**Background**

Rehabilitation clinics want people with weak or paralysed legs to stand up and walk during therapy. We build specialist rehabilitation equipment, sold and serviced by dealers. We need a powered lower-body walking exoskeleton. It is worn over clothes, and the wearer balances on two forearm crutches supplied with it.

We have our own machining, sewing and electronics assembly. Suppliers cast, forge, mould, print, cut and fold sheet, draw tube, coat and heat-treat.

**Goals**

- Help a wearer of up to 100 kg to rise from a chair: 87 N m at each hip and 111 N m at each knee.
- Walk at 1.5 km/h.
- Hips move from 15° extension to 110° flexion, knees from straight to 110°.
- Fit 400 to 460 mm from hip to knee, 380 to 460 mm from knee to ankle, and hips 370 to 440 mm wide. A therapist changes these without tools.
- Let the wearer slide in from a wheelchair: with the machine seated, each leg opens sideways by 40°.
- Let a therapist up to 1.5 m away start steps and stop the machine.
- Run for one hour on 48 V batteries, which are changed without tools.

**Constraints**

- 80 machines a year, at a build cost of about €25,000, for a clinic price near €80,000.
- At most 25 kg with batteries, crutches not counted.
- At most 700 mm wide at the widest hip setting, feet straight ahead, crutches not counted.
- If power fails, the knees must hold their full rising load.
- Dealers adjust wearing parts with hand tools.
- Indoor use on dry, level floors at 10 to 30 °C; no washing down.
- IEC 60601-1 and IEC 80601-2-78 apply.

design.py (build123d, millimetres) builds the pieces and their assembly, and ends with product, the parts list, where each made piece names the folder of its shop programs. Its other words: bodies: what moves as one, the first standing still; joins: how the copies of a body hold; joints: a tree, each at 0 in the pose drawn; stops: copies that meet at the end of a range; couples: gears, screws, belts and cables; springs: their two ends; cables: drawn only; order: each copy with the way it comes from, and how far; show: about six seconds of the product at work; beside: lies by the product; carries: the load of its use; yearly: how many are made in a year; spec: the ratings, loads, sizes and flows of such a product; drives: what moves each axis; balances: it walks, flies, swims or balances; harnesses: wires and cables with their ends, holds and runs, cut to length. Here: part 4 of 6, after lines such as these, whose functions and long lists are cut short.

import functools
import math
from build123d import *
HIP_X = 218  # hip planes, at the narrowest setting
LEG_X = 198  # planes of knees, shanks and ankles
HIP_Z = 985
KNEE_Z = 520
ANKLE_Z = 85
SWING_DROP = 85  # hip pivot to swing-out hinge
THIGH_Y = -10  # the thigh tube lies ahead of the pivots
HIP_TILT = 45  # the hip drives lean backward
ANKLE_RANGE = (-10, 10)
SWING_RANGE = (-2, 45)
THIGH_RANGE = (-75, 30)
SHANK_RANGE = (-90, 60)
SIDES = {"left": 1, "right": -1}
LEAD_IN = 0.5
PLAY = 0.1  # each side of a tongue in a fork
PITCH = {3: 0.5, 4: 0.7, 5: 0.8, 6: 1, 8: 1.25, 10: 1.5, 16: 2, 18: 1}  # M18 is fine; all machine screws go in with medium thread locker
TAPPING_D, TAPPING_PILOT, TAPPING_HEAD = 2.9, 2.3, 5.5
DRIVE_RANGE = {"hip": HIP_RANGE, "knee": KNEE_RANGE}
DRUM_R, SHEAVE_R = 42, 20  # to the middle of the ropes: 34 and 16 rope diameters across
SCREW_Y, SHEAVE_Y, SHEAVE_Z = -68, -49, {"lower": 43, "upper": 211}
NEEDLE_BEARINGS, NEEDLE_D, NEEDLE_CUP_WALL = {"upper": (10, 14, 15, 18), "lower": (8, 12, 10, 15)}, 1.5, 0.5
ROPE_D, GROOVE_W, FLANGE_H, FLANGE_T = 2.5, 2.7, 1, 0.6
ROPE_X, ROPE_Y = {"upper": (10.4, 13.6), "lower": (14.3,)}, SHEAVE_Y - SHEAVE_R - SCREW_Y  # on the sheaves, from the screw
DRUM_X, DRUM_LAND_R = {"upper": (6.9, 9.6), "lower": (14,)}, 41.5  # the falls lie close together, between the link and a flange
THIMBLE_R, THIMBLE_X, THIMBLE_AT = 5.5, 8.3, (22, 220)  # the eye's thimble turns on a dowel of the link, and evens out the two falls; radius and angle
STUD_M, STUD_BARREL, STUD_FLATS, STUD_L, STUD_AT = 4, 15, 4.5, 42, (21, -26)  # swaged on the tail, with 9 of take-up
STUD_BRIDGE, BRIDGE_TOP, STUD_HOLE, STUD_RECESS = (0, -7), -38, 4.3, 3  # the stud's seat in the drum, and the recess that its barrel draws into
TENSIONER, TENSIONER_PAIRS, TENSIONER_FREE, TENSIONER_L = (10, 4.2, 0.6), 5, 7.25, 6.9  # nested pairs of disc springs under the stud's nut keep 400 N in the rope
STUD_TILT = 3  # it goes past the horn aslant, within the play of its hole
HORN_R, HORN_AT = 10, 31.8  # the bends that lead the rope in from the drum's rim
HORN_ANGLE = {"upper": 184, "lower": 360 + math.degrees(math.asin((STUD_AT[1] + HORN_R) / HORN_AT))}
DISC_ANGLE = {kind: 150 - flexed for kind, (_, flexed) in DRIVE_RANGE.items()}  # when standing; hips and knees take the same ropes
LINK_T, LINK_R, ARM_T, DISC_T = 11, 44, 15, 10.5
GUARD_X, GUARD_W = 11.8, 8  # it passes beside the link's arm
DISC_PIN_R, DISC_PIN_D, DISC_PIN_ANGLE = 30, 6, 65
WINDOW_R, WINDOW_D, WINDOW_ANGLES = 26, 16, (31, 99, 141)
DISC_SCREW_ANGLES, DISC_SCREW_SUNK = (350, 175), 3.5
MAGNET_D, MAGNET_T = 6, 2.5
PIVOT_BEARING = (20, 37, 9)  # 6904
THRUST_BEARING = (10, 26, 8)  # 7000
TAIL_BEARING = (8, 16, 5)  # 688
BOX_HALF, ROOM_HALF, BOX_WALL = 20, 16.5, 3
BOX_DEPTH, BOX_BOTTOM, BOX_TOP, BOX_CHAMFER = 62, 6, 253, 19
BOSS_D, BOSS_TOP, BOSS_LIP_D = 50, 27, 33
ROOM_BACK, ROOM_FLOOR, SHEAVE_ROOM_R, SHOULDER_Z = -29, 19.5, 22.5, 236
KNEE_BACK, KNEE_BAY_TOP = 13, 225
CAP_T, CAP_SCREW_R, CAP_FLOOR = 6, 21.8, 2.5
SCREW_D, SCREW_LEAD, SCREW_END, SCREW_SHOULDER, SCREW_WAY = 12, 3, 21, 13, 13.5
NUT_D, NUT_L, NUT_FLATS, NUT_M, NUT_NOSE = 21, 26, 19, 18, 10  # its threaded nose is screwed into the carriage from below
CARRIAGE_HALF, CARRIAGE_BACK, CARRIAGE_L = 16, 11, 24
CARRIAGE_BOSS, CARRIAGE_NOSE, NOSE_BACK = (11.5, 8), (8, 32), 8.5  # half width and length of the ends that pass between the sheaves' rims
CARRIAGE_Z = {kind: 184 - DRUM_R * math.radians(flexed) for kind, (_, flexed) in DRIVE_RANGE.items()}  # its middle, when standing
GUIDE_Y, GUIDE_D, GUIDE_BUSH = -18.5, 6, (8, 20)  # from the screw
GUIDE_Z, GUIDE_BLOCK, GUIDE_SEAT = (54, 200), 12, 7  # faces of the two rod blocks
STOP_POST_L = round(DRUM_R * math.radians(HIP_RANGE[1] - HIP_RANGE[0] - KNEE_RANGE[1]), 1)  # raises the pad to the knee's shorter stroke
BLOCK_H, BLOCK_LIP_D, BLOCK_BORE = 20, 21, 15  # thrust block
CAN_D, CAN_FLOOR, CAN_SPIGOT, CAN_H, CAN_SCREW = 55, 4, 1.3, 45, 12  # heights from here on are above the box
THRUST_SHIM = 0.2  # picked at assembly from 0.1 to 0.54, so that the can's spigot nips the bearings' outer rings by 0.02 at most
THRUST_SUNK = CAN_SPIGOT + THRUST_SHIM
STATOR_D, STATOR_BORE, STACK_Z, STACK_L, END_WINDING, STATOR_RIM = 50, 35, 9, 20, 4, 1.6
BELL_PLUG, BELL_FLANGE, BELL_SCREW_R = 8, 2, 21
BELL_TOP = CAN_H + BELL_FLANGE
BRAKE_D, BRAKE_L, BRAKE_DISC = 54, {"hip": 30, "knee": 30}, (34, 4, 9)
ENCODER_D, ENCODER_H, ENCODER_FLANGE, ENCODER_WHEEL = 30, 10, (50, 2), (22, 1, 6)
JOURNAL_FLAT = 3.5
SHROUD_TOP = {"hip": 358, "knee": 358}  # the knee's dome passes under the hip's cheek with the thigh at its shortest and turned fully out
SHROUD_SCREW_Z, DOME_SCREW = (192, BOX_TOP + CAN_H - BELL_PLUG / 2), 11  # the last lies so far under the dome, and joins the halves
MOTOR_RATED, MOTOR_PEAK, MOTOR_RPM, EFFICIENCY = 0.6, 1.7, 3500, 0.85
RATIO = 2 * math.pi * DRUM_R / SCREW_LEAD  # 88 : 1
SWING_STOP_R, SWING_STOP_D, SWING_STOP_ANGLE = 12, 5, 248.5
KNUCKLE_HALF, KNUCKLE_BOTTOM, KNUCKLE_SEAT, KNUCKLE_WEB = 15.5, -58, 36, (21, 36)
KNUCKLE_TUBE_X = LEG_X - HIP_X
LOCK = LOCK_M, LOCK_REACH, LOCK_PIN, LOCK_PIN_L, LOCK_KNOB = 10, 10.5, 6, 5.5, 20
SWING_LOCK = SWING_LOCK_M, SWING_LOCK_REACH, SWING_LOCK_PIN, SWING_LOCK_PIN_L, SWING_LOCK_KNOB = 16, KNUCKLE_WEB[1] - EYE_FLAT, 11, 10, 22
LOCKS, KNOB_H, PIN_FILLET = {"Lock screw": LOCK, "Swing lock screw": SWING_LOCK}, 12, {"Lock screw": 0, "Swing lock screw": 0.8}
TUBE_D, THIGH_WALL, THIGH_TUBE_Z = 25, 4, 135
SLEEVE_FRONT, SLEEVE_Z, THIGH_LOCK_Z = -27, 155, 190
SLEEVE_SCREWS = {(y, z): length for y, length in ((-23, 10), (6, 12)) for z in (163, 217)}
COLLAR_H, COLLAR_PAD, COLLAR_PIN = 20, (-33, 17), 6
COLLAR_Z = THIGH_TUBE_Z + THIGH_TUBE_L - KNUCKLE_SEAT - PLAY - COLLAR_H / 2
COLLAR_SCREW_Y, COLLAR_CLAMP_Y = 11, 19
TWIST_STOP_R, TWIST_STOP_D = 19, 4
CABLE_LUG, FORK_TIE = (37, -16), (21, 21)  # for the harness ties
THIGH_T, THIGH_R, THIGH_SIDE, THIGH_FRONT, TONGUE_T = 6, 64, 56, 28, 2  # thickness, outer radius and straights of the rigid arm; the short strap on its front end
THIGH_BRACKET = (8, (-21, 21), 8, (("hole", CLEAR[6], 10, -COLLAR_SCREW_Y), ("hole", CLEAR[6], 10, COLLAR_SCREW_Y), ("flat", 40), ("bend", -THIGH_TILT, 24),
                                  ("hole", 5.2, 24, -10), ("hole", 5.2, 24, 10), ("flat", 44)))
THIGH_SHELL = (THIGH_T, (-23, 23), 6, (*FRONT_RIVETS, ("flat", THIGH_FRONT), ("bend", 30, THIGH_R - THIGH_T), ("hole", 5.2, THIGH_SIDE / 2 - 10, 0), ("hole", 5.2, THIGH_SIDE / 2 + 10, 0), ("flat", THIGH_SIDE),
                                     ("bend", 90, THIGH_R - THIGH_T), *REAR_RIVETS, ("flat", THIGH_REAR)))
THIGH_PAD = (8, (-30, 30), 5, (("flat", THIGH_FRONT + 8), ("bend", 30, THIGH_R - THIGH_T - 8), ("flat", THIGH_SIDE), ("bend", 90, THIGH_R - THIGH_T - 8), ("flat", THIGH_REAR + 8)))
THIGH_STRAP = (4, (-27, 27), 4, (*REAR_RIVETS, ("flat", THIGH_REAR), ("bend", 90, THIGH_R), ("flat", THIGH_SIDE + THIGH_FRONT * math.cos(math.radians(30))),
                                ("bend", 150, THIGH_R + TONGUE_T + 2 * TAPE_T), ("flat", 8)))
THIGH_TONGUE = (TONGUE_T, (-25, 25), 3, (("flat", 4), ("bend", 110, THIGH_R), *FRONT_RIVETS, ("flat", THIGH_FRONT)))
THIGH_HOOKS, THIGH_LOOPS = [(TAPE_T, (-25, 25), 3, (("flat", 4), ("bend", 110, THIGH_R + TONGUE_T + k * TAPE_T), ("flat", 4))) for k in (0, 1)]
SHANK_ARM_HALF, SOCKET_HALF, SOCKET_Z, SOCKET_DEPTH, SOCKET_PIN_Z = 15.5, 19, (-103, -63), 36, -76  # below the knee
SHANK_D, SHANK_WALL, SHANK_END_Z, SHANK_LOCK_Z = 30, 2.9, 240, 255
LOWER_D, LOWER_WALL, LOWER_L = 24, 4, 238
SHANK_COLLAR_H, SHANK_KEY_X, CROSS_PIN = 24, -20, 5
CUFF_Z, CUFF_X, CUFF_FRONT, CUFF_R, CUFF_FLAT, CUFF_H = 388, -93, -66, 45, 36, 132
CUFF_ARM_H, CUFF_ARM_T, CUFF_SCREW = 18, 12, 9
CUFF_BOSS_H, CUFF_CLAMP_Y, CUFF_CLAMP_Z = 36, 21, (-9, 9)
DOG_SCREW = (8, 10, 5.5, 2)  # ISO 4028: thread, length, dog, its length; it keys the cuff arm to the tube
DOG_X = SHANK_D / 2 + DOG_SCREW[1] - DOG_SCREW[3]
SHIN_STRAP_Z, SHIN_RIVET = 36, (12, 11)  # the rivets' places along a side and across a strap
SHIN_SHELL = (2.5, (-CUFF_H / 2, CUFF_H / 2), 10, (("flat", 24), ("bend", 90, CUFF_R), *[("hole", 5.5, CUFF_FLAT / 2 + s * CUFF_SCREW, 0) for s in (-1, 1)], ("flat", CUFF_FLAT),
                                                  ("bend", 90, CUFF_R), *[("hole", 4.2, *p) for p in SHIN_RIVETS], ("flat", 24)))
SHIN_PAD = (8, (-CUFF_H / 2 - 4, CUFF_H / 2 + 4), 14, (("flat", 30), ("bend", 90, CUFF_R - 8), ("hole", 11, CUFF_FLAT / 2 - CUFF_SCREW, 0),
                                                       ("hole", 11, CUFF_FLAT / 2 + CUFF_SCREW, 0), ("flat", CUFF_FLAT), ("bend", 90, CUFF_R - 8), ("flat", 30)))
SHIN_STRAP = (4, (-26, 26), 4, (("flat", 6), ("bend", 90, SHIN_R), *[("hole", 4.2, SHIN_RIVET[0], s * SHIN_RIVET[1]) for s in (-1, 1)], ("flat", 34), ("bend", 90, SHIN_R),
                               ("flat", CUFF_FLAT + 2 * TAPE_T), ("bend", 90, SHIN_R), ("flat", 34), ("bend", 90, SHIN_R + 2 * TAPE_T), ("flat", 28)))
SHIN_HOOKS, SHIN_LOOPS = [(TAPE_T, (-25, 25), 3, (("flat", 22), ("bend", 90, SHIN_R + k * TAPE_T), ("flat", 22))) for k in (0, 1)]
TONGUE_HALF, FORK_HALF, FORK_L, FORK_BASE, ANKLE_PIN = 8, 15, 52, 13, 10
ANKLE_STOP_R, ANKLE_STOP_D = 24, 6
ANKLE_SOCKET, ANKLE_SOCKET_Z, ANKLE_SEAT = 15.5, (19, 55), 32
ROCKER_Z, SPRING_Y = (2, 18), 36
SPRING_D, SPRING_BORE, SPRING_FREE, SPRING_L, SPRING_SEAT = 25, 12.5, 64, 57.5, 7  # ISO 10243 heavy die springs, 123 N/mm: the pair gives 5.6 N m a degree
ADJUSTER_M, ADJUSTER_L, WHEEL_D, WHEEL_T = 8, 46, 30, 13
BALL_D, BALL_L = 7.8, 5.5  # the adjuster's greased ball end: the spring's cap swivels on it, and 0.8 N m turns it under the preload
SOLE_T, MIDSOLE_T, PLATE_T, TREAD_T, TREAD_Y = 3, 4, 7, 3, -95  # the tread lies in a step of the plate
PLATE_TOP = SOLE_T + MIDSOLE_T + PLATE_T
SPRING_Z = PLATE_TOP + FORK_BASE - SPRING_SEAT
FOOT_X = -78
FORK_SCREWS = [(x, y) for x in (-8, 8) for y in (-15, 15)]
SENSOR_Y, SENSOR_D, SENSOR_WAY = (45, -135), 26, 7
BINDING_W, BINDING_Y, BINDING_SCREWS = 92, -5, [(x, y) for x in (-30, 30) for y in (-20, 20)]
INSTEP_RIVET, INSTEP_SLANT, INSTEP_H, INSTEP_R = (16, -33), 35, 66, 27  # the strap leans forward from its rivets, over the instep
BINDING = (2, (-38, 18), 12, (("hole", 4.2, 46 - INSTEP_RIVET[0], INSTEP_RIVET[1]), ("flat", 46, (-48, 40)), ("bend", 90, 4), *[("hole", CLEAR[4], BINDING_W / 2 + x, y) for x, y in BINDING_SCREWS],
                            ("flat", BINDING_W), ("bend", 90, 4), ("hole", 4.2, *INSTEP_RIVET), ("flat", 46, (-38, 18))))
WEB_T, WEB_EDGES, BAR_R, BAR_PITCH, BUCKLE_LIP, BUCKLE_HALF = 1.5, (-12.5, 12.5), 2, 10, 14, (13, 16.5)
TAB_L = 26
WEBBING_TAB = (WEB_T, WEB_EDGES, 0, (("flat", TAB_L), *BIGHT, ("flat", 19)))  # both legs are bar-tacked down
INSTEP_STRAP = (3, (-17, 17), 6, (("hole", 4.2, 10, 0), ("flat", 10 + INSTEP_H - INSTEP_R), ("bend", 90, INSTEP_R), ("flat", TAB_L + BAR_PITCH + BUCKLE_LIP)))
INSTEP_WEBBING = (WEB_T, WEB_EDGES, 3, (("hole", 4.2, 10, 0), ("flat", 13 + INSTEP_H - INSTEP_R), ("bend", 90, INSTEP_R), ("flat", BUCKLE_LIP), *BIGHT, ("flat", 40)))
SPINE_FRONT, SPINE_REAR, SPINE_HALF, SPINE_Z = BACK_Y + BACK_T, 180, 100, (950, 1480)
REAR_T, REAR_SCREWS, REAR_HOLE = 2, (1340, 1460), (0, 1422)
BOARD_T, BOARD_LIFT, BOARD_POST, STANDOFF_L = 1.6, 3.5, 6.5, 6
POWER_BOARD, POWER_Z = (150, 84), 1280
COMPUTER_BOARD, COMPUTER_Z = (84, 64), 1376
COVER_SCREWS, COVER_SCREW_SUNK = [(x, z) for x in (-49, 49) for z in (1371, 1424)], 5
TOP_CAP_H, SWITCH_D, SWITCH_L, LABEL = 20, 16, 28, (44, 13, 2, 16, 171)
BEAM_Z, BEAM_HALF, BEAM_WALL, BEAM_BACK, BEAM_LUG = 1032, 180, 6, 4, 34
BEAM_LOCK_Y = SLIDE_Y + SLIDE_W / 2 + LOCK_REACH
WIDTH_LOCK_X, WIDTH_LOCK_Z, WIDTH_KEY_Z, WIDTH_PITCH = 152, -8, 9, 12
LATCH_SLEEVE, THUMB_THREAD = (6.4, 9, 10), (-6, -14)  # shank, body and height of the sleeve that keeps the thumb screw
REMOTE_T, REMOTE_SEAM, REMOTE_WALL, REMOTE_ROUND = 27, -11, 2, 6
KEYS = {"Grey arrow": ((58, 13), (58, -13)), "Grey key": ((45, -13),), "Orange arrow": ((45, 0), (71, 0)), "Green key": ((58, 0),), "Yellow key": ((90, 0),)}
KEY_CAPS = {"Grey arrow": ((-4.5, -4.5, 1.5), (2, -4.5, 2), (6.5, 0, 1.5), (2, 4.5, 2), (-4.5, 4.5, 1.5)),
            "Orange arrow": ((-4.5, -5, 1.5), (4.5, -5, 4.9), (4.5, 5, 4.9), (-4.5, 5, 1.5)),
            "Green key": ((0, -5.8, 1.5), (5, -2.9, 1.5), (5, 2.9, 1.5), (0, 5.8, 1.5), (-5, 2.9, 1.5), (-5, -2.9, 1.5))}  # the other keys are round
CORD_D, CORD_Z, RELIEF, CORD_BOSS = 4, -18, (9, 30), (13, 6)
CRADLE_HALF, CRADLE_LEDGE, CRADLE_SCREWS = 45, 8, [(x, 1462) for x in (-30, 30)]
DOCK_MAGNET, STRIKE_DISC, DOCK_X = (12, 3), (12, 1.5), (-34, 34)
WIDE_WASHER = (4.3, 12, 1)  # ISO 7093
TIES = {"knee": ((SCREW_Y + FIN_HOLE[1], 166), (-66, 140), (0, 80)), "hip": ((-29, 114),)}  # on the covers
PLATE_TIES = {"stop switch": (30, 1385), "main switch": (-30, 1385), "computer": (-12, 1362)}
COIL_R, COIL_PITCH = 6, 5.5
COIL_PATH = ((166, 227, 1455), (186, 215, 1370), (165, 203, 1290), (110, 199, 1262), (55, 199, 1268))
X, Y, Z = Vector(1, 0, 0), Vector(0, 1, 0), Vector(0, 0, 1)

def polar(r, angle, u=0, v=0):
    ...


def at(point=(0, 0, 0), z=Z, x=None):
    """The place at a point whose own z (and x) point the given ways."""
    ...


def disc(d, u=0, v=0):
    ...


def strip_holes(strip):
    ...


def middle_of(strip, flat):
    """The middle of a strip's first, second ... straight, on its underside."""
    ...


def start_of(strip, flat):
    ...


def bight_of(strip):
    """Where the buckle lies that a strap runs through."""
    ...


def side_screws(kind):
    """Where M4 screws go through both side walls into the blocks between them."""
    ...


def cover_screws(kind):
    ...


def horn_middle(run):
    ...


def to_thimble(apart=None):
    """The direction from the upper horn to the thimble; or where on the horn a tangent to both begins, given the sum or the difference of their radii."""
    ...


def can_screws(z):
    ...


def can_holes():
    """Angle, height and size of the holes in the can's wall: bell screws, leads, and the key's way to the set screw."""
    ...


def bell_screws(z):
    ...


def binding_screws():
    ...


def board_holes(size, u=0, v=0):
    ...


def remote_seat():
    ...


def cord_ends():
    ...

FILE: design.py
def make_coiled_cord():
    start, end = [place.position for place in cord_ends()]
    path = Edge.make_spline([Vector(p) for p in COIL_PATH])
    steps, coil = 6 * round(path.length / COIL_PITCH), []
    for k in range(steps + 1):
        across = (path % (k / steps)).cross(Y).normalized()
        u, v = polar(COIL_R * min(1, k / 3, (steps - k) / 3), 60 * k)
        coil.append(path @ (k / steps) + across * u + across.cross(path % (k / steps)) * v)
    lead = [start + X * x for x in range(0, RELIEF[1] + 15, 6)] + [start + Vector(54, 0, -4), start + Vector(60, 0, -12), coil[0] - (path % 0) * 8]
    tail = [coil[-1] + (path % 1) * 8, end + Vector(22, 9, -48), end + Vector(9, 4, -41), end + Vector(2, 1, -31)] + [end - Z * z for z in range(20, -1, -5)]
    line = Edge.make_spline(lead + coil[1:-1] + tail)
    turns = [line.trim(k / 60, (k + 1) / 60) for k in range(60)]
    with BuildPart() as piece:
        sweep(Plane(start, z_dir=line % 0) * disc(CORD_D - 0.1), Wire(turns))
    return piece.part


PIECES, PLACES, BODIES = {}, {}, {"torso": []}
JOINS, JOINTS, STOPS, COUPLES, DRIVES, ROPES, SPRINGS, HARNESSES = [], [], [], [], [], [], [], []
STANDARDS = {"Cap screw": "ISO4762", "Countersunk screw": "ISO10642", "Button screw": "ISO7380", "Set screw": "ISO4026", "Tapping screw": "TAPPING", "Rivet": "RIVET"}


def xyz(vector):
    return [round(v, 4) + 0 for v in Vector(vector)]


def made(material, finish, *names, handed=(), **more):
    for name in [*names, *[f"{n} {side}" for n in handed for side in SIDES]]:
        PIECES[name] = {"folder": name.lower().replace(" ", "_"), "material": material, "finish": finish, **more}


def bought(name, what, material, finish, grams, **more):
    PIECES[name] = {"bought": what, "material": material, "finish": finish, "grams": grams, **more}


def thread(male, d, pitch, start, end, place=Location()):
    return {"male": male, "d": d, "pitch": pitch, "from": xyz((place * Pos(0, 0, start)).position), "to": xyz((place * Pos(0, 0, end)).position)}


class Kit:
    """A sub-assembly: its frame, the body that it rides on, and the steps that build it."""

    def __init__(self, name, frame, body):
        self.name, self.frame, self.body, self.steps, self.copy = name, frame, body, [], {}

    def point(self, *p):
        return xyz((self.frame * Pos(*p)).position)

    def way(self, v):
        return xyz((self.frame * Pos(Vector(v))).position - self.frame.position)

    def put(self, piece, *places, way=None, travel=50, body=None, join=None, along_with=False):
        """Adds copies, which come from way, or else along their own z. Gives the last copy's name."""
        if (kind := piece.rpartition(" ")[0]) in STANDARDS:
            PIECES[piece] = {"bought": f"{STANDARDS[kind]} {piece.split()[-1]}", "finish": "blackened steel"}
        step = self.steps[-1] if along_with else None
        for place in places or [Location()]:
            PLACES.setdefault(piece, []).append(self.frame * place)
            name = self.copy[piece] = f"{piece}-{len(PLACES[piece])}"
            BODIES.setdefault(body or self.body, []).append(name)
            source = self.way(place.z_axis.direction if way is None else way)
            if not along_with and (step is None or step["from"] != source):
                self.steps.append(step := {"put": [], "from": source, "travel": travel})
            step["put"].append(name)
            if join:
                JOINS.append([name, *join])
        return name

    def within(self, frame, body):
        """The same steps, carried on in another frame."""
        kit = Kit(self.name, frame, body)
        kit.steps = self.steps
        return kit

    def fit(self, kit, way, travel=80, beside=()):
        """Adds a sub-assembly that was built aside, or several that go in together."""
        kits = [kit, *beside]
        self.steps += [{"group": k.name, "steps": k.steps} for k in kits] + [{"put": ["@" + k.name for k in kits], "from": self.way(way), "travel": travel}]
        self.copy = kit.copy | self.copy

    def weave(self, piece, place, *joins):
        """Adds a piece of webbing that is threaded into its place."""
        name = self.put(piece, place)
        self.steps[-1] = {"put": [name], "in_place": "threaded"}
        JOINS.extend([name, *join] for join in joins)
        return name

    def joint(self, name, kind, on, moves, point, axis, limits=None, **more):
        JOINTS.append({"name": name, "type": kind, "on": on, "moves": moves, "at": self.point(*point), "axis": self.way(axis), **({"range": list(limits)} if limits else {}), **more})


def stops(joint, limits, *between):
    STOPS.extend({"joint": joint, "at": end, "between": list(between)} for end in limits)


def copies(name, piece):
    return [place * piece for place in PLACES[name]]


BLACK_ANODISED, BLACK_PLASTIC, BLACK_CLOTH = "#26272a anodised", "#2e2f32 plastic", "#1d1d1f fabric"
for d, length, grams in ((4, 16, 1.6), (5, 30, 4.6), (5, 36, 5.5), (6, 30, 6.6), (10, 30, 18.4)):
    bought(f"Dowel {d}x{length}", f"hardened dowel pin {d} m6 x {length}, steel, ISO 8734", "hardened steel, 60 HRC", "ground steel", grams)


# ---- Drives
made("bearing steel 100Cr6", "ground steel", "Sheave pin", "Twin sheave pin")
made("aluminium 7075-T6", BLACK_ANODISED, "Drum disc", "Mirrored drum disc", handed=("Knee housing", "Knee cover", "Hip housing", "Hip cover"))
made("aluminium 7075-T6", "aluminium", "Carriage", "Rod block", "Thrust block")
made("aluminium 6061-T6", "aluminium", "End bell", "Rotor hub", "Stop post")
made("aluminium 6061-T6", BLACK_ANODISED, "Motor can")
made("stainless steel 303", "stainless steel", "Joint shaft", "Rope thimble")
made("alloy steel 42CrMo4", "blackened steel", "Sheave", "Twin sheave")
made("TPU", "black rubber", "Stop pad")  # 95 Shore A
made("rubber NBR", "black rubber", "Screw buffer")  # 90 Shore A
made("PA12", BLACK_PLASTIC, "Pivot cap", "Drum guard", handed=("Knee outer shroud", "Knee inner shroud", "Hip outer shroud", "Hip inner shroud"))
BALL_SCREW = "ball screw 12 x 3 with a threaded-nose nut M18x1, thread 212 long, machined motor journal, 5 kN"
MOTOR = "frameless brushless motor 50 x 20, bore 26, 48 V, 0.6 N m at 6 A, 1.7 N m peak, 3500 rpm"
BRAKE = "spring-applied holding brake 1.5 N m, 48 V 9 W, bore 8, 54 x 30, with flange"
ENCODER = "absolute single-turn kit encoder, 30 mm, bore 8, 14 bit SPI, 5 V supply, 3.3 V signals, PicoBlade socket"
for name, grams in (("Hip ball screw", 232), ("Knee ball screw", 232)):
    bought(name, BALL_SCREW, "bearing steel", "bright steel", grams, threads=[thread(True, SCREW_D, SCREW_LEAD, SCREW_END - BOX_TOP, -BLOCK_H), thread(True, 10, 1, -THRUST_SUNK - 1.5, CAN_FLOOR)])
bought("Ball nut", BALL_SCREW, "bearing steel", "grey steel", 55, threads=[thread(False, SCREW_D, SCREW_LEAD, -NUT_NOSE, NUT_L), thread(True, NUT_M, PITCH[NUT_M], 0, -NUT_NOSE)])
bought("Motor stator", MOTOR, "laminated silicon steel", "steel", 112)
bought("Motor winding", MOTOR, "copper, potted", "copper", 20)
bought("Motor rotor", MOTOR, "steel ring with neodymium magnets", "nickel", 62)
bought("Brake body", BRAKE, "mild steel S235", "zinc steel", 330)
bought("Brake disc", BRAKE, "steel hub, disc with linings", "black", 25)
bought("Motor encoder", ENCODER, "PBT", "black plastic", 14)
bought("Encoder wheel", ENCODER, "aluminium", "aluminium", 4)
bought("Joint encoder", "absolute magnetic angle encoder module 35 mm, 14 bit SSI, 5 V, JST SH socket", "potted board", "green plastic", 6)
bought("Encoder magnet", "diametral encoder magnet 6 x 2.5", "neodymium", "nickel", 0.5)
bought("Thrust shim", f"precision shim ring 21 x 26 x {THRUST_SHIM} for a bearing's outer ring, from a set in steps of 0.02", "spring steel", "bright steel", 0.3)
bought("Guide rod", "hardened and ground linear shaft 6 h6 x 160", "bearing steel", "ground steel", 35.5)
bought("Guide bush", "PTFE-lined plain linear bush 6 x 8 x 20", "bronze", "bronze", 3.4)
bought("Rope stud", "swage stud M4 for 2.5 mm steel rope, barrel pressed to a hexagon 4.5 x 15", "stainless steel", "stainless steel", 5, threads=[thread(True, STUD_M, PITCH[STUD_M], STUD_BARREL, STUD_L)])
bought("Rope ferrule", "oval swage sleeve for an eye in 2.5 mm steel rope, 16 long", "stainless steel", "stainless steel", 3.2)
bought("Rope tensioner", f"stack of {2 * TENSIONER_PAIRS} disc springs DIN 2093, 10 x 4.2 x 0.6, greased, as {TENSIONER_PAIRS} nested pairs in series, free length {TENSIONER_FREE}, 1150 N/mm",
       "spring steel", "blackened steel", 3)
for name, material, *grams in (("cup", "case-hardened sheet steel", 1.65, 3.1), ("cage", "bearing steel 100Cr6 needles in a steel cage", 1.35, 2.9)):
    bought(f"Needle {name}", "drawn cup needle bearing HK0810, 8 x 12 x 10", material, "bright steel", grams[0])
    bought(f"Long needle {name}", "drawn cup needle bearing HK1015, 10 x 14 x 15", material, "bright steel", grams[1])
for ring, share in (("inner", 0.35), ("outer", 0.65)):
    bought(f"Pivot bearing {ring} ring", "sealed ball bearing 6904-2RS, 20 x 37 x 9", "bearing steel", "steel", 37 * share)
    bought(f"Thrust bearing {ring} ring", "angular contact ball bearing 7000, 10 x 26 x 8", "bearing steel", "steel", 19 * share)
    PIECES[f"Tail bearing {ring} ring"] = {"bought": "BEARING 688"}
PIECES["Lock nut"] = {"bought": "ISO4035 M10x1"}
PIECES["Stud nut"] = {"bought": "ISO10511 M4"}


def bearing(kit, name, place, turning, seat):
    kit.put(f"{name} bearing outer ring", place, join=(seat, "press"))
    return kit.put(f"{name} bearing inner ring", place, body=turning, along_with=True)


def build_spindle(kind, name, frame, fixed):
    """Ball screw, thrust bearings, motor, brake, encoder and carriage."""
    rotor, slider = f"{name} rotor", f"{name} carriage"
    kit = Kit(f"{name} spindle", frame * Pos(0, SCREW_Y, BOX_TOP), fixed)
    block = kit.put("Thrust block")
    rings = [bearing(kit, "Thrust", Pos(0, 0, -THRUST_SUNK - k * THRUST_BEARING[2]), rotor, block) for k in (2, 1)]
    kit.put("Screw buffer", at((0, 0, -BLOCK_H), -Z), join=(block, "glue"))

    guide = Kit(f"{name} guide", frame * Pos(0, SCREW_Y, 0), fixed)
    level = CARRIAGE_Z[kind]
    carriage = guide.put("Carriage", Pos(0, 0, level), body=slider)
    guide.put("Guide bush", at((0, GUIDE_Y, level + GUIDE_BUSH[1] / 2), -Z), body=slider, join=(carriage, "press"))  # sold oversize for an H7 seat, drawn as fitted
    spindle = guide.put(f"{kind.title()} ball screw", Pos(0, 0, BOX_TOP), way=-Z, travel=290, body=rotor)
    nut = guide.put("Ball nut", at((0, 0, level - CARRIAGE_L / 2 - CARRIAGE_BOSS[1]), -Z), body=slider, along_with=True)
    for s in (-1, 1):
        guide.put("Rope ferrule", at((0, ROPE_Y, level), Z, X * s), way=X * s, body=slider)
    rod = guide.put("Guide rod", Pos(0, GUIDE_Y, GUIDE_Z[0] - GUIDE_SEAT), travel=100)
    for z, way in zip(GUIDE_Z, (-Z, Z)):
        guide.put("Rod block", at((0, GUIDE_Y, z), -way), way=way, join=(rod, "glue"))  # the compound sets after the housing has squared the blocks
    kit.fit(guide, -Z, 120)

    kit.put("Lock nut", Pos(0, 0, -THRUST_SUNK), travel=100, body=rotor)
    kit.put("Thrust shim", Pos(0, 0, -THRUST_SUNK), travel=100)
    can = kit.put("Motor can", travel=100)
    kit.put("Countersunk screw M4x12", *map(at, can_screws(CAN_FLOOR - 0.5)), travel=100)
    hub = kit.put("Rotor hub", travel=100, body=rotor, join=(spindle, "glue"))
    kit.put("Set screw M3x10", at((JOURNAL_FLAT + 10, 0, can_holes()[-1][1]), X), body=rotor)
    magnets = kit.put("Motor rotor", travel=100, body=rotor, join=(hub, "glue"))
    stator = kit.put("Motor stator", join=(can, "glue"), along_with=True)
    kit.put("Motor winding", at((0, 0, STACK_Z), -Z), Pos(0, 0, STACK_Z + STACK_L), along_with=True)
    bell = Kit(f"{name} end bell", kit.frame, fixed)
    rings.append(bearing(bell, "Tail", at((0, 0, CAN_H - BELL_PLUG + TAIL_BEARING[2]), -Z), rotor, bell.put("End bell")))
    kit.fit(bell, Z)
    JOINS.extend([ring, spindle, "press"] for ring in rings)  # the tail journal comes ground to k5, and is drawn at its nominal size
    kit.put("Button screw M3x8", *[at((0, s * CAN_D / 2, CAN_H - BELL_PLUG / 2), Y * s) for s in (-1, 1)])
    if BRAKE_L[kind]:
        kit.put("Brake body", Pos(0, 0, BELL_TOP))
        kit.put("Brake disc", Pos(0, 0, BELL_TOP), body=rotor, along_with=True, join=(spindle, "press"))  # its hub is pushed onto the flat, and the disc floats on the hub
    top = BELL_TOP + BRAKE_L[kind]
    kit.put("Encoder wheel", Pos(0, 0, top), body=rotor, join=(spindle, "press"))  # a sprung push-on hub
    kit.put("Motor encoder", Pos(0, 0, top), along_with=True)
    kit.put(f"Cap screw M3x{BRAKE_L[kind] + 10}", *map(at, bell_screws(top + ENCODER_FLANGE[1])))
    COUPLES.append({"follows": rotor, "drive": slider, "ratio": -360 / SCREW_LEAD, "between": [spindle, nut], "unit": True})
    DRIVES.append({"joint": name, "by": [stator, magnets], "rated": int(MOTOR_RATED * RATIO * EFFICIENCY), "peak": int(MOTOR_PEAK * RATIO * EFFICIENCY),
                   "speed": int(MOTOR_RPM * 6 / RATIO), "brake": bool(BRAKE_L[kind])})
    return kit


def build_sheave(name, run, frame, fixed):
    kit = Kit(f"{name} {run} sheave", frame * Pos(0, SHEAVE_Y, SHEAVE_Z[run]), f"{name} {run} sheave")
    sheave, needle = ("Twin sheave", "Long needle") if run == "upper" else ("Sheave", "Needle")
    wheel = kit.put(sheave, at(z=X))
    for s in (-1, 1):
        seat = at((s * (ROOM_HALF - PLAY - LEAD_IN - NEEDLE_BEARINGS[run][2]), 0, 0), X * s)
        kit.put(f"{needle} cup", seat, join=(wheel, "press"))
        kit.put(f"{needle} cage", seat, along_with=True)
    kit.joint(kit.name, "hinge", fixed, kit.body, (0, 0, 0), X)
    return kit


def on_disc(kind, x, u, v):
    """A point of the drum disc in the drive's frame."""
    return Vector(x, u, v).rotate(Axis.X, DISC_ANGLE[kind])


def reeve(kit, kind, fixed, slider, moving):
    """The two falls and the tail of each rope: from its ferrule in the carriage over a sheave, round the drum and over a horn to the thimble or the stud."""
    def round_by(body, x, r, angles, turn, *centre):
        return [[body, kit.point(x, *polar(r, a, *centre)), kit.way((0, *polar(turn, a + 90)))] for a in angles]

    def on_drum(x, r, angles, turn, u=0, v=0):
        return round_by(moving, x, r, [a + DISC_ANGLE[kind] for a in angles], turn, *tuple(on_disc(kind, 0, u, v))[1:])

    for run, k, s in [(run, k, s) for run, k in (("upper", 0), ("upper", -1), ("lower", -1)) for s in (-1, 1)]:
        up, x, middle, sheave = 1 if run == "upper" else -1, s * DRUM_X[run][k], s * (LINK_T + DISC_T) / 2, (SHEAVE_Y, SHEAVE_Z[run])
        meets = math.degrees(math.atan2(*sheave[::-1]) + up * math.acos((DRUM_R + SHEAVE_R) / math.hypot(*sheave)))
        path = [[slider, kit.point(s * ROPE_X["upper"][k], SCREW_Y + ROPE_Y, CARRIAGE_Z[kind]), kit.way(Z * up)]]
        path += round_by(fixed, s * ROPE_X[run][k], SHEAVE_R, (180, 180 - up * 75, meets + 180), -up, *sheave) + round_by(fixed, x, DRUM_R, (meets,), up)
        if run == "upper":
            turn = 1 if k else -1
            last = to_thimble(HORN_R - turn * THIMBLE_R)
            path += on_drum(x, DRUM_R, (HORN_ANGLE[run],), up) + on_drum((x + s * THIMBLE_X) / 2, HORN_R, (last,), up, *horn_middle(run))
            path += on_drum(s * THIMBLE_X, THIMBLE_R, (last + 90 - 90 * turn, to_thimble()), turn, *polar(*THIMBLE_AT))
        else:
            path += on_drum(x, DRUM_R, (HORN_ANGLE[run] + 35, HORN_ANGLE[run]), up) + on_drum(middle + s, HORN_R, (270,), up, *horn_middle(run))
            path += [[moving, kit.point(*on_disc(kind, middle, STUD_AT[0] - depth, STUD_AT[1])), kit.way(on_disc(kind, 0, -1, 0))] for depth in (0, STUD_BARREL / 2)]
        ROPES.append({"d": ROPE_D, "finish": "zinc steel", "through": path})


def fit_cap(kit, s, encoder=False):
    cap, seat = Kit(f"pivot cap {len(PLACES.get('Pivot cap', ())) + 1}", kit.frame, kit.body), at((s * BOSS_TOP, 0, 0), X * s, Y * s)
    shell = cap.put("Pivot cap", seat)
    if encoder:
        cap.put("Joint encoder", seat, way=X * -s, join=(shell, "glue"))
    kit.fit(cap, X * s)
    kit.put("Button screw M3x8", *[at((s * (BOSS_TOP + CAP_FLOOR), y, 0), X * s) for y in (-CAP_SCREW_R, CAP_SCREW_R)])
    return cap.copy


def build_drive(kind, side, frame, fixed, moving, link, inserts=()):
    """One drive with its output link. The cover faces away from the wearer."""
    name, title = f"{side} {kind}", kind.title()
    out = SIDES[side] * (1 if kind == "knee" else -1)
    slider, across = f"{name} carriage", on_disc(kind, 0, 1, 0)
    kit = Kit(f"{name} drive", frame, fixed)
    ring = bearing(kit, "Pivot", at((-out * (ROOM_HALF + PIVOT_BEARING[2]), 0, 0), X * out), moving, case := kit.put(f"{title} housing {side}"))
    for run, z in SHEAVE_Z.items():  # the pins slip in; compound against fretting sets after the cover has squared them
        kit.put("Twin sheave pin" if run == "upper" else "Sheave pin", at((0, SHEAVE_Y, z), X * out), join=(case, "glue"))
    stop = Kit(f"{name} stop", frame * Pos(0, SCREW_Y, ROOM_FLOOR), fixed)
    floor, lift = (stop.put("Stop post", join=(case, "glue")), STOP_POST_L) if kind == "knee" else (case, 0)
    stop.put("Stop pad", Pos(0, 0, lift), join=(floor, "glue"))
    sheaves = [build_sheave(name, run, frame, fixed) for run in SHEAVE_Z]
    kit.fit(build_spindle(kind, name, frame, fixed), X * out, beside=[*sheaves, stop])  # the sheaves' rims straddle the screw, and the stop lies round its end

    drum = Kit(f"{name} drum", frame, moving)
    lever = drum.put(*link)
    shaft = drum.put("Joint shaft", at(z=X * out), join=(lever, "press"))
    drum.put("Encoder magnet", at((out * (ROOM_HALF + PIVOT_BEARING[2] - MAGNET_T), 0, 0), X * out), join=(shaft, "glue"))
    drum.put("Dowel 6x30", *[at(on_disc(kind, -15, *polar(*p)), X) for p in ((DISC_PIN_R, DISC_PIN_ANGLE), THIMBLE_AT)], join=(lever, "press"))
    for s, piece in ((-1, "Mirrored drum disc"), (1, "Drum disc")):
        middle, bridge, outward = s * (LINK_T + DISC_T) / 2, sum(STUD_BRIDGE) / 2, on_disc(kind, 0, 0, -1)
        drum.put(piece, at((s * LINK_T / 2, 0, 0), X, across), way=X * s)
        drum.put("Button screw M4x12", *[at(on_disc(kind, middle + s * (DISC_T / 2 - DISC_SCREW_SUNK), *polar(WINDOW_R, a)), X * s) for a in DISC_SCREW_ANGLES])
        drum.put("Rope thimble", at(on_disc(kind, s * LINK_T / 2, *polar(*THIMBLE_AT)), X * s))
        drum.put("Rope stud", at(on_disc(kind, middle, *STUD_AT), -across), way=across.rotate(Axis.X, -STUD_TILT))
        drum.steps[-1]["turn"] = {"at": drum.point(*on_disc(kind, middle, bridge - STUD_RECESS / 2, STUD_AT[1])), "axis": drum.way(-X), "angle": STUD_TILT}
        seat = at(on_disc(kind, middle, STUD_BRIDGE[1], STUD_AT[1]), -across)
        foot, top = [[moving, drum.point(*on_disc(kind, middle, STUD_BRIDGE[1] - h, STUD_AT[1]))] for h in (0, TENSIONER_L)]
        SPRINGS.append({"copy": drum.put("Rope tensioner", seat, travel=16), "from": foot, "to": top})
        drum.put("Stud nut", seat * Pos(0, 0, TENSIONER_L), travel=10)
        drum.put("Drum guard", at((s * GUARD_X, 0, 0), X, across), way=X * s)
        drum.put("Countersunk screw M3x12", at(on_disc(kind, s * GUARD_X, bridge, -LINK_R), outward), travel=16)
    kit.fit(drum, X * out)
    for insert in inserts:
        kit.fit(insert, X * out)

    lid = Kit(f"{name} cover", frame, fixed)
    bearing(lid, "Pivot", at((out * (ROOM_HALF + PIVOT_BEARING[2]), 0, 0), X * -out), moving, lid.put(f"{title} cover {side}"))
    kit.fit(lid, X * out)
    JOINS.append([ring, shaft, "press"])
    seats = [(out, p) for p in [*cover_screws(kind), *side_screws(kind)]] + [(-out, p) for p in side_screws(kind)]
    for length in (12, 10):
        if places := [at((s * BOX_HALF, *p), X * s) for s, p in seats if SLEEVE_SCREWS.get(p, 12) == length]:
            kit.put(f"Countersunk screw M4x{length}", *places)
    fit_cap(kit, -out)
    kit.copy["ties"] = [tie_mount(kit, at((out * BOX_HALF, *p), X * out, Z)) for p in TIES[kind]]

    limits, feed = DRIVE_RANGE[kind], math.radians(DRUM_R)
    kit.joint(name, "hinge", fixed, moving, (0, 0, 0), X, limits)
    kit.joint(slider, "slide", fixed, slider, (0, SCREW_Y + GUIDE_Y, CARRIAGE_Z[kind]), Z, [round(feed * a, 2) for a in limits])
    kit.joint(f"{name} rotor", "hinge", fixed, f"{name} rotor", (0, SCREW_Y, BOX_TOP), Z)
    COUPLES.insert(0, {"follows": slider, "drive": name, "ratio": feed, "cable": True})
    reeve(kit, kind, fixed, slider, moving)
    return kit


def close_shroud(main, drive, kind, side):
    """The encoder's cap and the shroud go on last, over their plugs."""
    kit, out = main.within(drive.frame * Pos(0, SCREW_Y, 0), drive.body), SIDES[side] * (1 if kind == "knee" else -1)
    drive.copy |= fit_cap(main.within(drive.frame, drive.body), out, encoder=True)
    for s, half in sorted(((out, "outer"), (-out, "inner")), key=lambda h: -h[0] * SIDES[side]):
        drive.copy[half] = kit.put(f"{kind.title()} {half} shroud {side}", way=X * s, travel=40)
        for size, z, seat in zip(("M3x6", "M3x10"), SHROUD_SCREW_Z, (BOX_HALF, CAN_D / 2)):
            kit.put(f"Button screw {size}", at((s * (seat + 2.6), 0, z), X * s), travel=20)
    kit.put("Tapping screw 2.9x9.5", at((out * 3, 0, SHROUD_TOP[kind] - DOME_SCREW), X * out))


# ---- Legs
made("aluminium 7075-T6", BLACK_ANODISED, "Hip link", "Thigh tube", "Thigh sleeve", "Thigh collar", "Shank head", "Upper shank", "Lower shank", "Shank collar", "Cuff arm",
     "Ankle body", "Ankle fork", handed=("Swing knuckle", "Foot plate"))
made("aluminium 6061-T6", BLACK_ANODISED, "Thigh bracket", "Thigh shell")
made("aluminium 5052-H32", BLACK_ANODISED, "Binding", "Shin shell")
made("ABS", BLACK_PLASTIC, "Heel cup")
made("fabric", "#343234 fabric", "Thigh strap", "Thigh tongue", "Shin strap", "Instep strap")
made("fabric", BLACK_CLOTH, "Thigh hook tape", "Thigh loop tape", "Shin hook tape", "Shin loop tape", "Instep webbing", "Webbing tab")
made("foam", BLACK_CLOTH, "Thigh pad", "Shin pad", "Hip pad")
made("rubber", "black rubber", "Sole", "Tread")
made("foam", "black rubber", "Midsole")
made("alloy steel 42CrMo4", "blackened steel", "Spring adjuster", threads=[thread(True, ADJUSTER_M, PITCH[ADJUSTER_M], BALL_L, ADJUSTER_L)])
made("alloy steel 42CrMo4", "blackened steel", "Spring cap")
made("aluminium 6061-T6", "aluminium", "Thumb wheel", threads=[thread(False, ADJUSTER_M, PITCH[ADJUSTER_M], 0, -16, at((WHEEL_D / 2, 0, 0), X))])
for name, (m, reach, *_) in LOCKS.items():
    made("alloy steel 42CrMo4", "blackened steel", name, threads=[thread(True, m, PITCH[m], 0, -reach)])
bought("Ankle spring", f"die spring ISO 10243 heavy {SPRING_D} x {SPRING_FREE}, free length {SPRING_FREE}, 123 N/mm, shot-peened", "spring steel", "blackened steel", 85)
bought("Dog screw", "set screw with a short dog point ISO 4028 M8x10", "steel", "blackened steel", 2.4, threads=[thread(True, DOG_SCREW[0], PITCH[DOG_SCREW[0]], 0, DOG_SCREW[3] - DOG_SCREW[1])])
bought("Ankle bush", "wrapped PTFE-lined bush 10 x 12 x 15", "bronze", "bronze", 4)
bought("Foot sensor", "force-sensing resistor in a button 26 x 4, 1 kN, with leads", "PA6", "black plastic", 5)
bought("Buckle", "ladder buckle for 25 mm webbing", "acetal (POM)", "#3a3b3e plastic", 5)
PIECES["Adjuster nut"] = {"bought": "ISO4035 M8"}
PIECES["Ankle body"]["threads"] = [thread(False, ADJUSTER_M, PITCH[ADJUSTER_M], *ROCKER_Z, Pos(0, y, 0)) for y in (-SPRING_Y, SPRING_Y)]


def lock_threads(piece, *seats, m=LOCK_M, length=LOCK_REACH - 0.5):
    PIECES[piece]["threads"] = [thread(False, m, PITCH[m], 0, -length, seat) for seat in seats]


for side, s in SIDES.items():
    lock_threads(f"Swing knuckle {side}", at((s * KNUCKLE_WEB[1], 0, 0), X * s), m=SWING_LOCK_M, length=KNUCKLE_WEB[1] - KNUCKLE_WEB[0])
lock_threads("Thigh sleeve", at((0, KNEE_BACK, THIGH_LOCK_Z), Y))
lock_threads("Shank collar", at((LOWER_D / 2 + LOCK_REACH, 0, 0), X))
UNLOCKED = {}  # the turn of each lock screw that draws its pin out of the hole


def lock(kit, name, place, piece="Lock screw"):
    """A lock screw, hand-tight, with a locking patch on its thread."""
    m, reach, _, length, _ = LOCKS[piece]
    pin = kit.put(piece, place, body=name)
    kit.joint(name, "screw", kit.body, name, place.position, place.z_axis.direction, (0, 360 * (reach / PITCH[m] + 1)), pitch=PITCH[m], comes_out=True)
    UNLOCKED[name] = 360 * 1.2 * length / PITCH[m]
    return pin


def unlocked(side, *locks):
    return {name: UNLOCKED[name] for name in [f"{side} {which} lock" for which in locks]}


def seated(side, *locks):
    """A leg is set while the robot sits on a chair, its foot off the floor."""
    return {f"{side} hip": 90, f"{side} knee": 90, **unlocked(side, *locks)}


def sided(place, s):
    """A place on the left, or the one that mirrors it."""
    flip = lambda v: Vector(s * v.X, v.Y, v.Z)
    return at(flip(place.position), flip(place.z_axis.direction), flip(place.x_axis.direction))


def layers(seat, *strips):
    """Places of strips that lie one over the other outside a seat, where the last straight of each begins."""
    for strip in strips:
        seat = seat * Pos(0, 0, -strip[0])
        yield seat * start_of(strip, -1).inverse()


def sew_tab(kit, bar, held, host):
    """A loop of webbing round a bar, sewn down on its host."""
    kit.weave("Webbing tab", bar * bight_of(WEBBING_TAB).inverse(), (host, "sew"), (held, "sew"))


def buckle_up(kit, seat, host, piece, strip, *joins):
    """A ladder buckle on its tab, and the webbing that is drawn tight through it. Gives the webbing's place."""
    buckle, place = kit.put("Buckle", seat), seat * bight_of(strip).inverse()
    sew_tab(kit, seat * Pos(BAR_PITCH, 0, 0) * Rot(0, 0, 180), buckle, host)
    kit.weave(piece, place, *joins)
    return place


def rivet_down(kit, place, strip, under, travel=50):
    """Rivets and wide washers through a strap's holes and the metal of that thickness under it."""
    eyes = [place * hole * Rot(180, 0, 0) for hole in strip_holes(strip)]
    kit.put("Wide washer", *eyes, travel=travel)
    kit.put(f"Rivet 4x{WIDE_WASHER[2] + strip[0] + under:g}", *[eye * Pos(0, 0, WIDE_WASHER[2]) for eye in eyes], travel=travel)


def turned_over(s, thick=0):
    """A flat piece serves the right side upside down."""
    return Location() if s > 0 else Pos(0, 0, thick) * Rot(0, 180, 0)

def build_foot(side):
    s, body, shank = SIDES[side], f"{side} foot", f"{side} lower shank"
    kit = Kit(body, Pos(s * LEG_X, 0, 0), body)
    fork = kit.put("Ankle fork")
    kit.copy["foot tie"] = tie_mount(kit, at((s * FORK_HALF, *FORK_TIE), X * s, Z))
    plate = kit.put(f"Foot plate {side}", Pos(0, 0, PLATE_TOP - PLATE_T), way=-Z)
    kit.put("Countersunk screw M5x20", *[at((*p, PLATE_TOP - PLATE_T), -Z) for p in FORK_SCREWS])
    midsole = kit.put("Midsole", Pos(0, 0, SOLE_T) * turned_over(s, MIDSOLE_T), way=-Z, join=(plate, "glue"))
    for name, y in zip(("heel", "toe"), SENSOR_Y):
        kit.copy[name] = kit.put("Foot sensor", Pos(s * FOOT_X, y, SOLE_T), way=-Z, join=(plate, "glue"))
    kit.put("Sole", turned_over(s, SOLE_T), way=-Z, join=(midsole, "glue"))
    kit.put("Tread", Pos(0, 0, PLATE_TOP - TREAD_T) * turned_over(s, TREAD_T), way=Z, join=(plate, "glue"))
    inside = BINDING_W / 2 + 4
    seat = Pos(s * FOOT_X, BINDING_Y, PLATE_TOP) * middle_of(BINDING, 1).inverse()
    binding = kit.put("Binding", seat, way=Z)
    kit.put("Button screw M4x8", *[Pos(s * x, y, PLATE_TOP + BINDING[0]) for x, y in binding_screws()], travel=70)
    kit.put("Heel cup", at((s * FOOT_X + inside, BINDING_Y - 2, PLATE_TOP + 22), -X, Y), way=Y, join=(binding, "glue"))
    ears = [Pos(FOOT_X, BINDING_Y, PLATE_TOP) * middle_of(BINDING, 1).inverse() * hole for hole in strip_holes(BINDING)]
    arch = sided(at(ears[0].position - X * INSTEP_STRAP[0], X, (0, *polar(1, 90 + INSTEP_SLANT))), s) * strip_holes(INSTEP_STRAP)[0].inverse()
    strap = kit.put("Instep strap", arch, way=Z)
    rivet_down(kit, arch, INSTEP_STRAP, BINDING[0], 9)
    crown = arch * start_of(INSTEP_STRAP, 1) * Pos(TAB_L + BAR_PITCH, 0, -WEB_T) * Rot(0, 180, 0)
    rivet_down(kit, buckle_up(kit, crown, strap, "Instep webbing", INSTEP_WEBBING), INSTEP_WEBBING, BINDING[0], 9)

    rocker = Kit(f"{side} rocker", kit.frame, shank)
    ankle = rocker.put("Ankle body", Pos(0, 0, ANKLE_Z))
    rocker.put("Ankle bush", at((0, 0, ANKLE_Z), X), join=(ankle, "press"))  # sold oversize for an H7 seat, drawn as fitted
    seat = SPRING_Z + SPRING_L
    for y in (SPRING_Y, -SPRING_Y):  # each adjuster goes 3 in and 3 out, for 5 degrees either way; drawn locked by its nut
        adjuster = rocker.put("Spring adjuster", Pos(0, y, seat))
        rocker.put("Adjuster nut", Pos(0, y, ANKLE_Z + ROCKER_Z[1]))
        rocker.put("Thumb wheel", at((0, y, seat + ADJUSTER_L + 2), X, -Z), way=Z, join=(adjuster, "glue"))
        SPRINGS.append({"copy": kit.put("Ankle spring", Pos(0, y, SPRING_Z), travel=90), "from": [body, kit.point(0, y, SPRING_Z)], "to": [shank, kit.point(0, y, seat)]})
        kit.put("Spring cap", Pos(0, y, seat), body=shank)
    bottom = ANKLE_Z + ANKLE_SOCKET_Z[1] - ANKLE_SEAT
    rocker.put("Lower shank", at((0, 0, bottom), Z, X * s), join=(ankle, "glue"))
    rocker.put("Dowel 5x30", at((-15, 0, bottom + ANKLE_SEAT / 2), X), join=(ankle, "press"))
    kit.fit(rocker, Z)
    kit.put("Dowel 10x30", at((-s * FORK_HALF, 0, ANKLE_Z), X * s), join=(fork, "press"))
    stops(f"{side} ankle", ANKLE_RANGE, kit.put("Dowel 6x30", at((-s * FORK_HALF, 0, ANKLE_Z - ANKLE_STOP_R), X * s), join=(fork, "press")), ankle)
    kit.joint(f"{side} ankle", "hinge", shank, body, (0, 0, ANKLE_Z), X, ANKLE_RANGE, after=seated(side))
    return kit


def build_shank(side):
    s, body = SIDES[side], f"{side} shank"
    kit = Kit(body, Pos(s * LEG_X, 0, 0), body)
    tube = kit.put("Upper shank", at((0, 0, SHANK_END_Z), Z, X * s))
    cuff = Kit(f"{side} shin cuff", kit.frame * Pos(0, 0, CUFF_Z), body)
    cuff.put("Cuff arm", turned_over(s), join=(tube, "clamp"))
    seat = sided(at((CUFF_X - CUFF_SCREW, CUFF_FRONT, 0), Y, X), s)
    shell = cuff.put("Shin shell", seat * strip_holes(SHIN_SHELL)[0].inverse(), way=Y, travel=110)
    cuff.put("Button screw M5x12", *[at((s * CUFF_X + x, CUFF_FRONT + SHIN_SHELL[0], 0), Y) for x in (-CUFF_SCREW, CUFF_SCREW)], travel=110)
    for up in (-1, 1):
        front = sided(at((CUFF_X - CUFF_FLAT / 2, CUFF_FRONT, up * SHIN_STRAP_Z), Y, X), s)
        hooks, loops, strap = layers(front, SHIN_HOOKS, SHIN_LOOPS, SHIN_STRAP)
        cuff.put("Shin hook tape", hooks, way=Z * up, travel=70, join=(shell, "glue"))
        band = cuff.put("Shin strap", strap, way=Z * up, travel=70)
        cuff.put("Shin loop tape", loops, way=Z * up, travel=70, join=(band, "sew"))
        rivet_down(cuff, strap, SHIN_STRAP, SHIN_SHELL[0], 20)
    cuff.put("Shin pad", seat * Pos(0, 0, SHIN_SHELL[0]) * strip_holes(SHIN_PAD)[0].inverse(), way=Z, travel=150, join=(shell, "glue"))  # on adhesive hook tape
    kit.fit(cuff, Z, 160)
    kit.put("Dog screw", at((s * DOG_X, 0, CUFF_Z), X * s))
    kit.put("Cap screw M5x20", *[at((s * 10, CUFF_CLAMP_Y, CUFF_Z + z), X * s) for z in CUFF_CLAMP_Z])
    kit.put("Shank collar", at((0, 0, SHANK_LOCK_Z), Z, X * s), way=-Z, join=(tube, "glue"))
    kit.fit(build_foot(side), -Z, 130)
    key = kit.put("Button screw M5x10", at((s * SHANK_KEY_X, 0, SHANK_LOCK_Z), X * -s), travel=20)
    pin = lock(kit, f"{side} shank lock", at((s * (LOWER_D / 2 + LOCK_REACH), 0, SHANK_LOCK_Z), X * s))
    kit.joint(f"{side} shank length", "slide", body, f"{side} lower shank", (0, 0, SHANK_LOCK_Z), -Z, SHANK_RANGE, after=seated(side, "shank"), holds_by=[pin, kit.copy["Lower shank"]])
    stops(f"{side} shank length", SHANK_RANGE, key, kit.copy["Lower shank"])
    return kit


def fit_thigh_cuff(main, side):
    s = SIDES[side]
    frame = Pos(s * LEG_X, THIGH_Y, KNEE_Z + COLLAR_Z)
    kit = main.within(frame, f"{side} upper thigh")
    top, _, rivet, other_rivet = strip_holes(THIGH_BRACKET)
    arm = Kit(f"{side} thigh arm", frame * at((s * COLLAR_PAD[0], 0, top.position.X), X * -s, -Z), kit.body)
    arm.put("Thigh bracket")
    middle = rivet * Pos(0, (other_rivet.position - rivet.position).length / 2, THIGH_BRACKET[0]) * Rot(0, 0, 90 * s)
    ring, along = middle * middle_of(THIGH_SHELL, 1).inverse(), rivet.x_axis.direction
    shell = arm.put("Thigh shell", ring, way=middle.z_axis.direction)
    arm.put("Rivet 5x14", *[hole * Rot(180, 0, 0) for hole in (rivet, other_rivet)])
    tongue, hooks, loops, strap = layers(ring, THIGH_TONGUE, THIGH_HOOKS, THIGH_LOOPS, THIGH_STRAP)
    for name, place, strip, tape, seat in (("tongue", tongue, THIGH_TONGUE, "hook", hooks), ("strap", strap, THIGH_STRAP, "loop", loops)):
        band = arm.put(f"Thigh {name}", place, way=along, travel=70)
        arm.put(f"Thigh {tape} tape", seat, way=along, travel=70, join=(band, "sew"))
        rivet_down(arm, place, strip, THIGH_T)
    arm.put("Thigh pad", middle * Pos(0, 0, THIGH_T) * middle_of(THIGH_PAD, 1).inverse(), way=middle.z_axis.direction, travel=20, join=(shell, "glue"))  # on adhesive hook tape
    kit.fit(arm, X * -s, 30)
    kit.put("Countersunk screw M6x20", *[at((s * (COLLAR_PAD[0] - THIGH_BRACKET[0]), y, 0), X * -s) for y in (-COLLAR_SCREW_Y, COLLAR_SCREW_Y)], travel=25)


def build_leg(side):
    """Knee drive with the thigh tube and collar above it, and shank and foot below."""
    s, thigh, upper = SIDES[side], f"{side} thigh", f"{side} upper thigh"
    slide = Kit(f"{side} thigh slide", Pos(s * LEG_X, 0, KNEE_Z), thigh)
    slide.put("Thigh sleeve")
    tube = slide.put("Thigh tube", Pos(0, THIGH_Y, THIGH_TUBE_Z), travel=110, body=upper)
    key = slide.put("Set screw M5x6", at((ROOM_HALF, THIGH_Y, THIGH_LOCK_Z), X))
    pin = lock(slide, f"{side} thigh lock", at((0, KNEE_BACK, THIGH_LOCK_Z), Y))
    slide.joint(f"{side} thigh length", "slide", upper, thigh, (0, THIGH_Y, THIGH_LOCK_Z), -Z, THIGH_RANGE, after=seated(side, "thigh"), holds_by=[pin, tube])
    stops(f"{side} thigh length", THIGH_RANGE, key, tube)
    kit = build_drive("knee", side, slide.frame, thigh, f"{side} shank", ("Shank head",), [slide])
    kit.fit(build_shank(side), -Z)
    JOINS.append([kit.copy["Upper shank"], kit.copy["Shank head"], "glue"])
    kit.put("Dowel 5x36", at((-s * 18, 0, SOCKET_PIN_Z), X * s), body=f"{side} shank", join=(kit.copy["Shank head"], "press"))
    collar = Pos(0, THIGH_Y, COLLAR_Z)
    ring = kit.put("Thigh collar", collar * turned_over(s), way=Z, body=upper, join=(tube, "clamp"))
    kit.put("Dowel 6x30", collar * at((s * (COLLAR_PAD[0] + 30.5), 0, 0), X * -s), body=upper, join=(ring, "press"))
    kit.copy["collar tie"] = tie_mount(kit.within(kit.frame * collar, upper), at((s * CABLE_LUG[0], CABLE_LUG[1], 0), X * s, Z))
    kit.put("Cap screw M5x20", collar * at((s * 10, COLLAR_CLAMP_Y, 0), X * s), body=upper)
    return kit


def build_hip(side):
    """Hip drive with the swing-out knuckle under it."""
    s, link, knuckle = SIDES[side], f"{side} hip link", f"{side} knuckle"
    lean = Rot(-HIP_TILT, 0, 0) * Rot(0, 0, 180)
    kit = build_drive("hip", side, Pos(s * HIP_X, 0, HIP_Z) * lean, f"{side} pelvis", link, ("Hip link", lean.inverse()))
    kit.put("Hip pad", at((s * (BOSS_TOP + CAP_T), 0, 0), X * s), join=(kit.copy["Pivot cap"], "glue"))  # on adhesive hook tape
    hinge = kit.within(at((s * HIP_X, THIGH_Y, HIP_Z - SWING_DROP), Z, X * s), knuckle)
    fork = hinge.put(f"Swing knuckle {side}", at(x=X * s), way=-Z)
    hinge.put("Dowel 10x30", at((0, -15, 0), Y), way=Y * s, join=(fork, "press"))
    x, z = polar(SWING_STOP_R, SWING_STOP_ANGLE)
    stops(f"{side} swing-out", SWING_RANGE, hinge.put("Dowel 5x30", at((x, -15, z), Y), way=Y * s, join=(fork, "press")), kit.copy["Hip link"])
    hinge.put("Dowel 4x16", at((KNUCKLE_TUBE_X + TWIST_STOP_R, 0, KNUCKLE_BOTTOM + 9), -Z), join=(fork, "press"))
    pin = lock(hinge, f"{side} swing lock", at((KNUCKLE_WEB[1], 0, 0), X), "Swing lock screw")
    hinge.joint(f"{side} swing-out", "hinge", link, knuckle, (0, 0, 0), -Y, SWING_RANGE, after=seated(side, "swing"), holds_by=[pin, kit.copy["Hip link"]])
    return kit, hinge


# ---- Backpack
made("aluminium 6061-T6", BLACK_ANODISED, "Back plate", "Rear plate", "Ribbed panel", "Grab frame", "Grab post", "Crutch tube", "Crutch leg", handed=("Spine rail",))
made("aluminium 7075-T6", BLACK_ANODISED, "Pelvic beam", "Slide keeper", "Shoulder yoke", "Grip core", handed=("Width slide", "Hip bracket"))
made("PA12", BLACK_PLASTIC, "Rear cover", "Service flap", "Top cap", "Bottom cap", "Controller cradle", "Crutch grip", "Crutch cuff")
made("PA12", "#45474b plastic", "Controller front", "Controller back", handed=("Battery case", "Battery lid"))
made("FR4", "green", "Servo board", "Power board", "Computer board", "Controller board")
made("silicone", "grey rubber", "Thermal pad")
made("fabric", BLACK_CLOTH, "Back pad", "Seat flap", "Flap loop", "Side webbing", "Belt", "Belt hook tape", "Belly hook tape", "Belly loop tape", "Chest strap", "Chest pull strap", "Strap sleeve",
     handed=("Belly flap", "Shoulder strap", "Top webbing", "Lower webbing"))
made("foam", "black rubber", "Key cushion", "Display gasket")
made("foam", BLACK_CLOTH, "Back foam", "Cushion", handed=("Shoulder pad",))
made("fabric", "#a3202c fabric", handed=("Strap piping",))
for name in KEYS:
    PIECES[name] = {"folder": name.lower().replace(" ", "_") if name in KEY_CAPS else "key", "material": "resin", "finish": name.split()[0].lower() + " plastic"}
bought("Stop switch", "emergency stop 16 mm, mushroom head 30, twist release, 1 NC, 60 V 1 A", "PA6", "red plastic", 22, threads=[thread(True, SWITCH_D, 1, 0, -12)])
bought("Main switch", "latching push button 16 mm, 1 NO, 60 V 1 A", "PA6", "black plastic", 14, threads=[thread(True, SWITCH_D, 1, 0, -12)])
bought("Switch nut", "panel nut M16x1", "brass", "nickel", 2, threads=[thread(False, SWITCH_D, 1, 0, 3)])
CELLS = "lithium-ion block 13S2P 18650, 48 V 5 Ah 30 A, with protection board, fuse, thermistor and touch-proof docking plug"
bought("Cell block", CELLS, "cells in shrink sleeve", "blue plastic", 1225)
bought("Battery plug", CELLS, "PA6", "black plastic", 2)
bought("Battery contact", CELLS, "brass", "gold", 0.9)
DOCK, PANEL_SCREW = "two-pole docking socket with shrouded pins, 60 V 30 A", "captive panel screw M4, knurled, with its retaining sleeve"
bought("Battery socket", DOCK, "PA6", "black plastic", 6)
bought("Battery pin", DOCK, "brass", "gold", 1.2)
bought("Thumb screw", PANEL_SCREW, "steel", "blackened steel", 11, threads=[thread(True, 4, PITCH[4], *THUMB_THREAD)])
bought("Thumb screw sleeve", PANEL_SCREW, "steel", "blackened steel", 4)
bought("Lid screw", "countersunk tapping screw ISO 7050 2.9x9.5", "steel", "blackened steel", 0.5, threads=[thread(True, TAPPING_D, -1.1, -1.4, -9.5)])
bought("Display", "backlit graphic LCD 104 x 34, SPI, 3.3 V", "glass", "#b4c4a4 plastic", 30)
bought("Pull ring", "moulded D-ring for 25 mm webbing", "acetal (POM)", "#8a8c90 plastic", 2)
bought("Belt loop", "moulded reducing loop for 50 and 25 mm webbing", "acetal (POM)", "#3a3b3e plastic", 3)
for name, grams in (("Chest buckle socket", 4), ("Chest buckle plug", 3)):
    bought(name, "side-release buckle for 25 mm webbing", "acetal (POM)", "#3a3b3e plastic", grams)
for name, grams in (("Key switch", 0.25), ("Switch stem", 0.05)):
    bought(name, "tactile switch 6 x 6 x 5, 12 V 50 mA", "PA6", "black plastic", grams)
bought("Crutch tip", "rubber crutch tip for 19 mm tube", "rubber", "black rubber", 38)
C_CLIP = "C-clip for 22 mm crutch tube, with a 6 mm pin"
bought("Crutch clip", C_CLIP, "PA6", "black plastic", 1, flexible=True)
bought("Crutch pin", C_CLIP, "stainless steel", "stainless steel", 5)
bought("Crutch collar", "anti-rattle collar for 22 and 19 mm crutch tubes", "TPE", "black rubber", 8)
bought("Strike disc", "steel strike disc 12 x 1.5", "steel", "zinc steel", 1.3)
bought("Wide washer", "large washer ISO 7093 for M4, 4.3 x 12 x 1", "steel", "blackened steel", 0.8)
PIECES["Standoff"] = {"bought": "STANDOFF M3x6"}
PIECES["Pad standoff"] = {"bought": "STANDOFF M4x10"}
PIECES["Clinch nut"] = {"bought": "CLINCH M3"}
PIECES["Dock magnet"] = {"bought": "MAGNET 12x3"}
lock_threads("Pelvic beam", *[at((s * WIDTH_LOCK_X, BEAM_LOCK_Y, BEAM_Z + WIDTH_LOCK_Z), Y) for s in (-1, 1)])


def facing(y, points, way):
    return [at((x, y, z), way) for x, z in points]


def build_rear_plate():
    kit, outside = Kit("rear plate", Location(), "torso"), SPINE_REAR + REAR_T
    plate = kit.put("Rear plate")
    kit.put("Clinch nut", *facing(SPINE_REAR, COVER_SCREWS, -Y), *facing(outside, PLATE_TIES.values(), Y), join=(plate, "press"))
    for board, size, z, start, way in (("Power board", POWER_BOARD, POWER_Z, outside, -Y), ("Computer board", COMPUTER_BOARD, COMPUTER_Z, SPINE_REAR, Y)):
        kit.put("Standoff", *facing(start, board_holes(size, 0, z), way), join=(plate, "press"))
        kit.put(board, at((0, start + way.Y * STANDOFF_L, z), way, X * -way.Y))
        kit.put("Button screw M3x6", *facing(start + way.Y * (STANDOFF_L + BOARD_T), board_holes(size, 0, z), way))
    for name, (x, z) in PLATE_TIES.items():
        kit.copy[f"{name} tie"] = tie_mount(kit, at((x, SPINE_REAR, z), -Y, Z), "M3x6")
    kit.put("Plate grommet", *facing(SPINE_REAR, [REAR_HOLE], Y), join=(plate, "snap"))
    cradle = kit.put("Controller cradle", way=Y)
    kit.copy["dock"] = [kit.put("Dock magnet", remote_seat() * Pos(x, 0, -REMOTE_T - DOCK_MAGNET[1]), join=(cradle, "glue")) for x in DOCK_X]
    kit.put("Tapping screw 2.9x9.5", *facing(SPINE_REAR, CRADLE_SCREWS, -Y))
    return kit
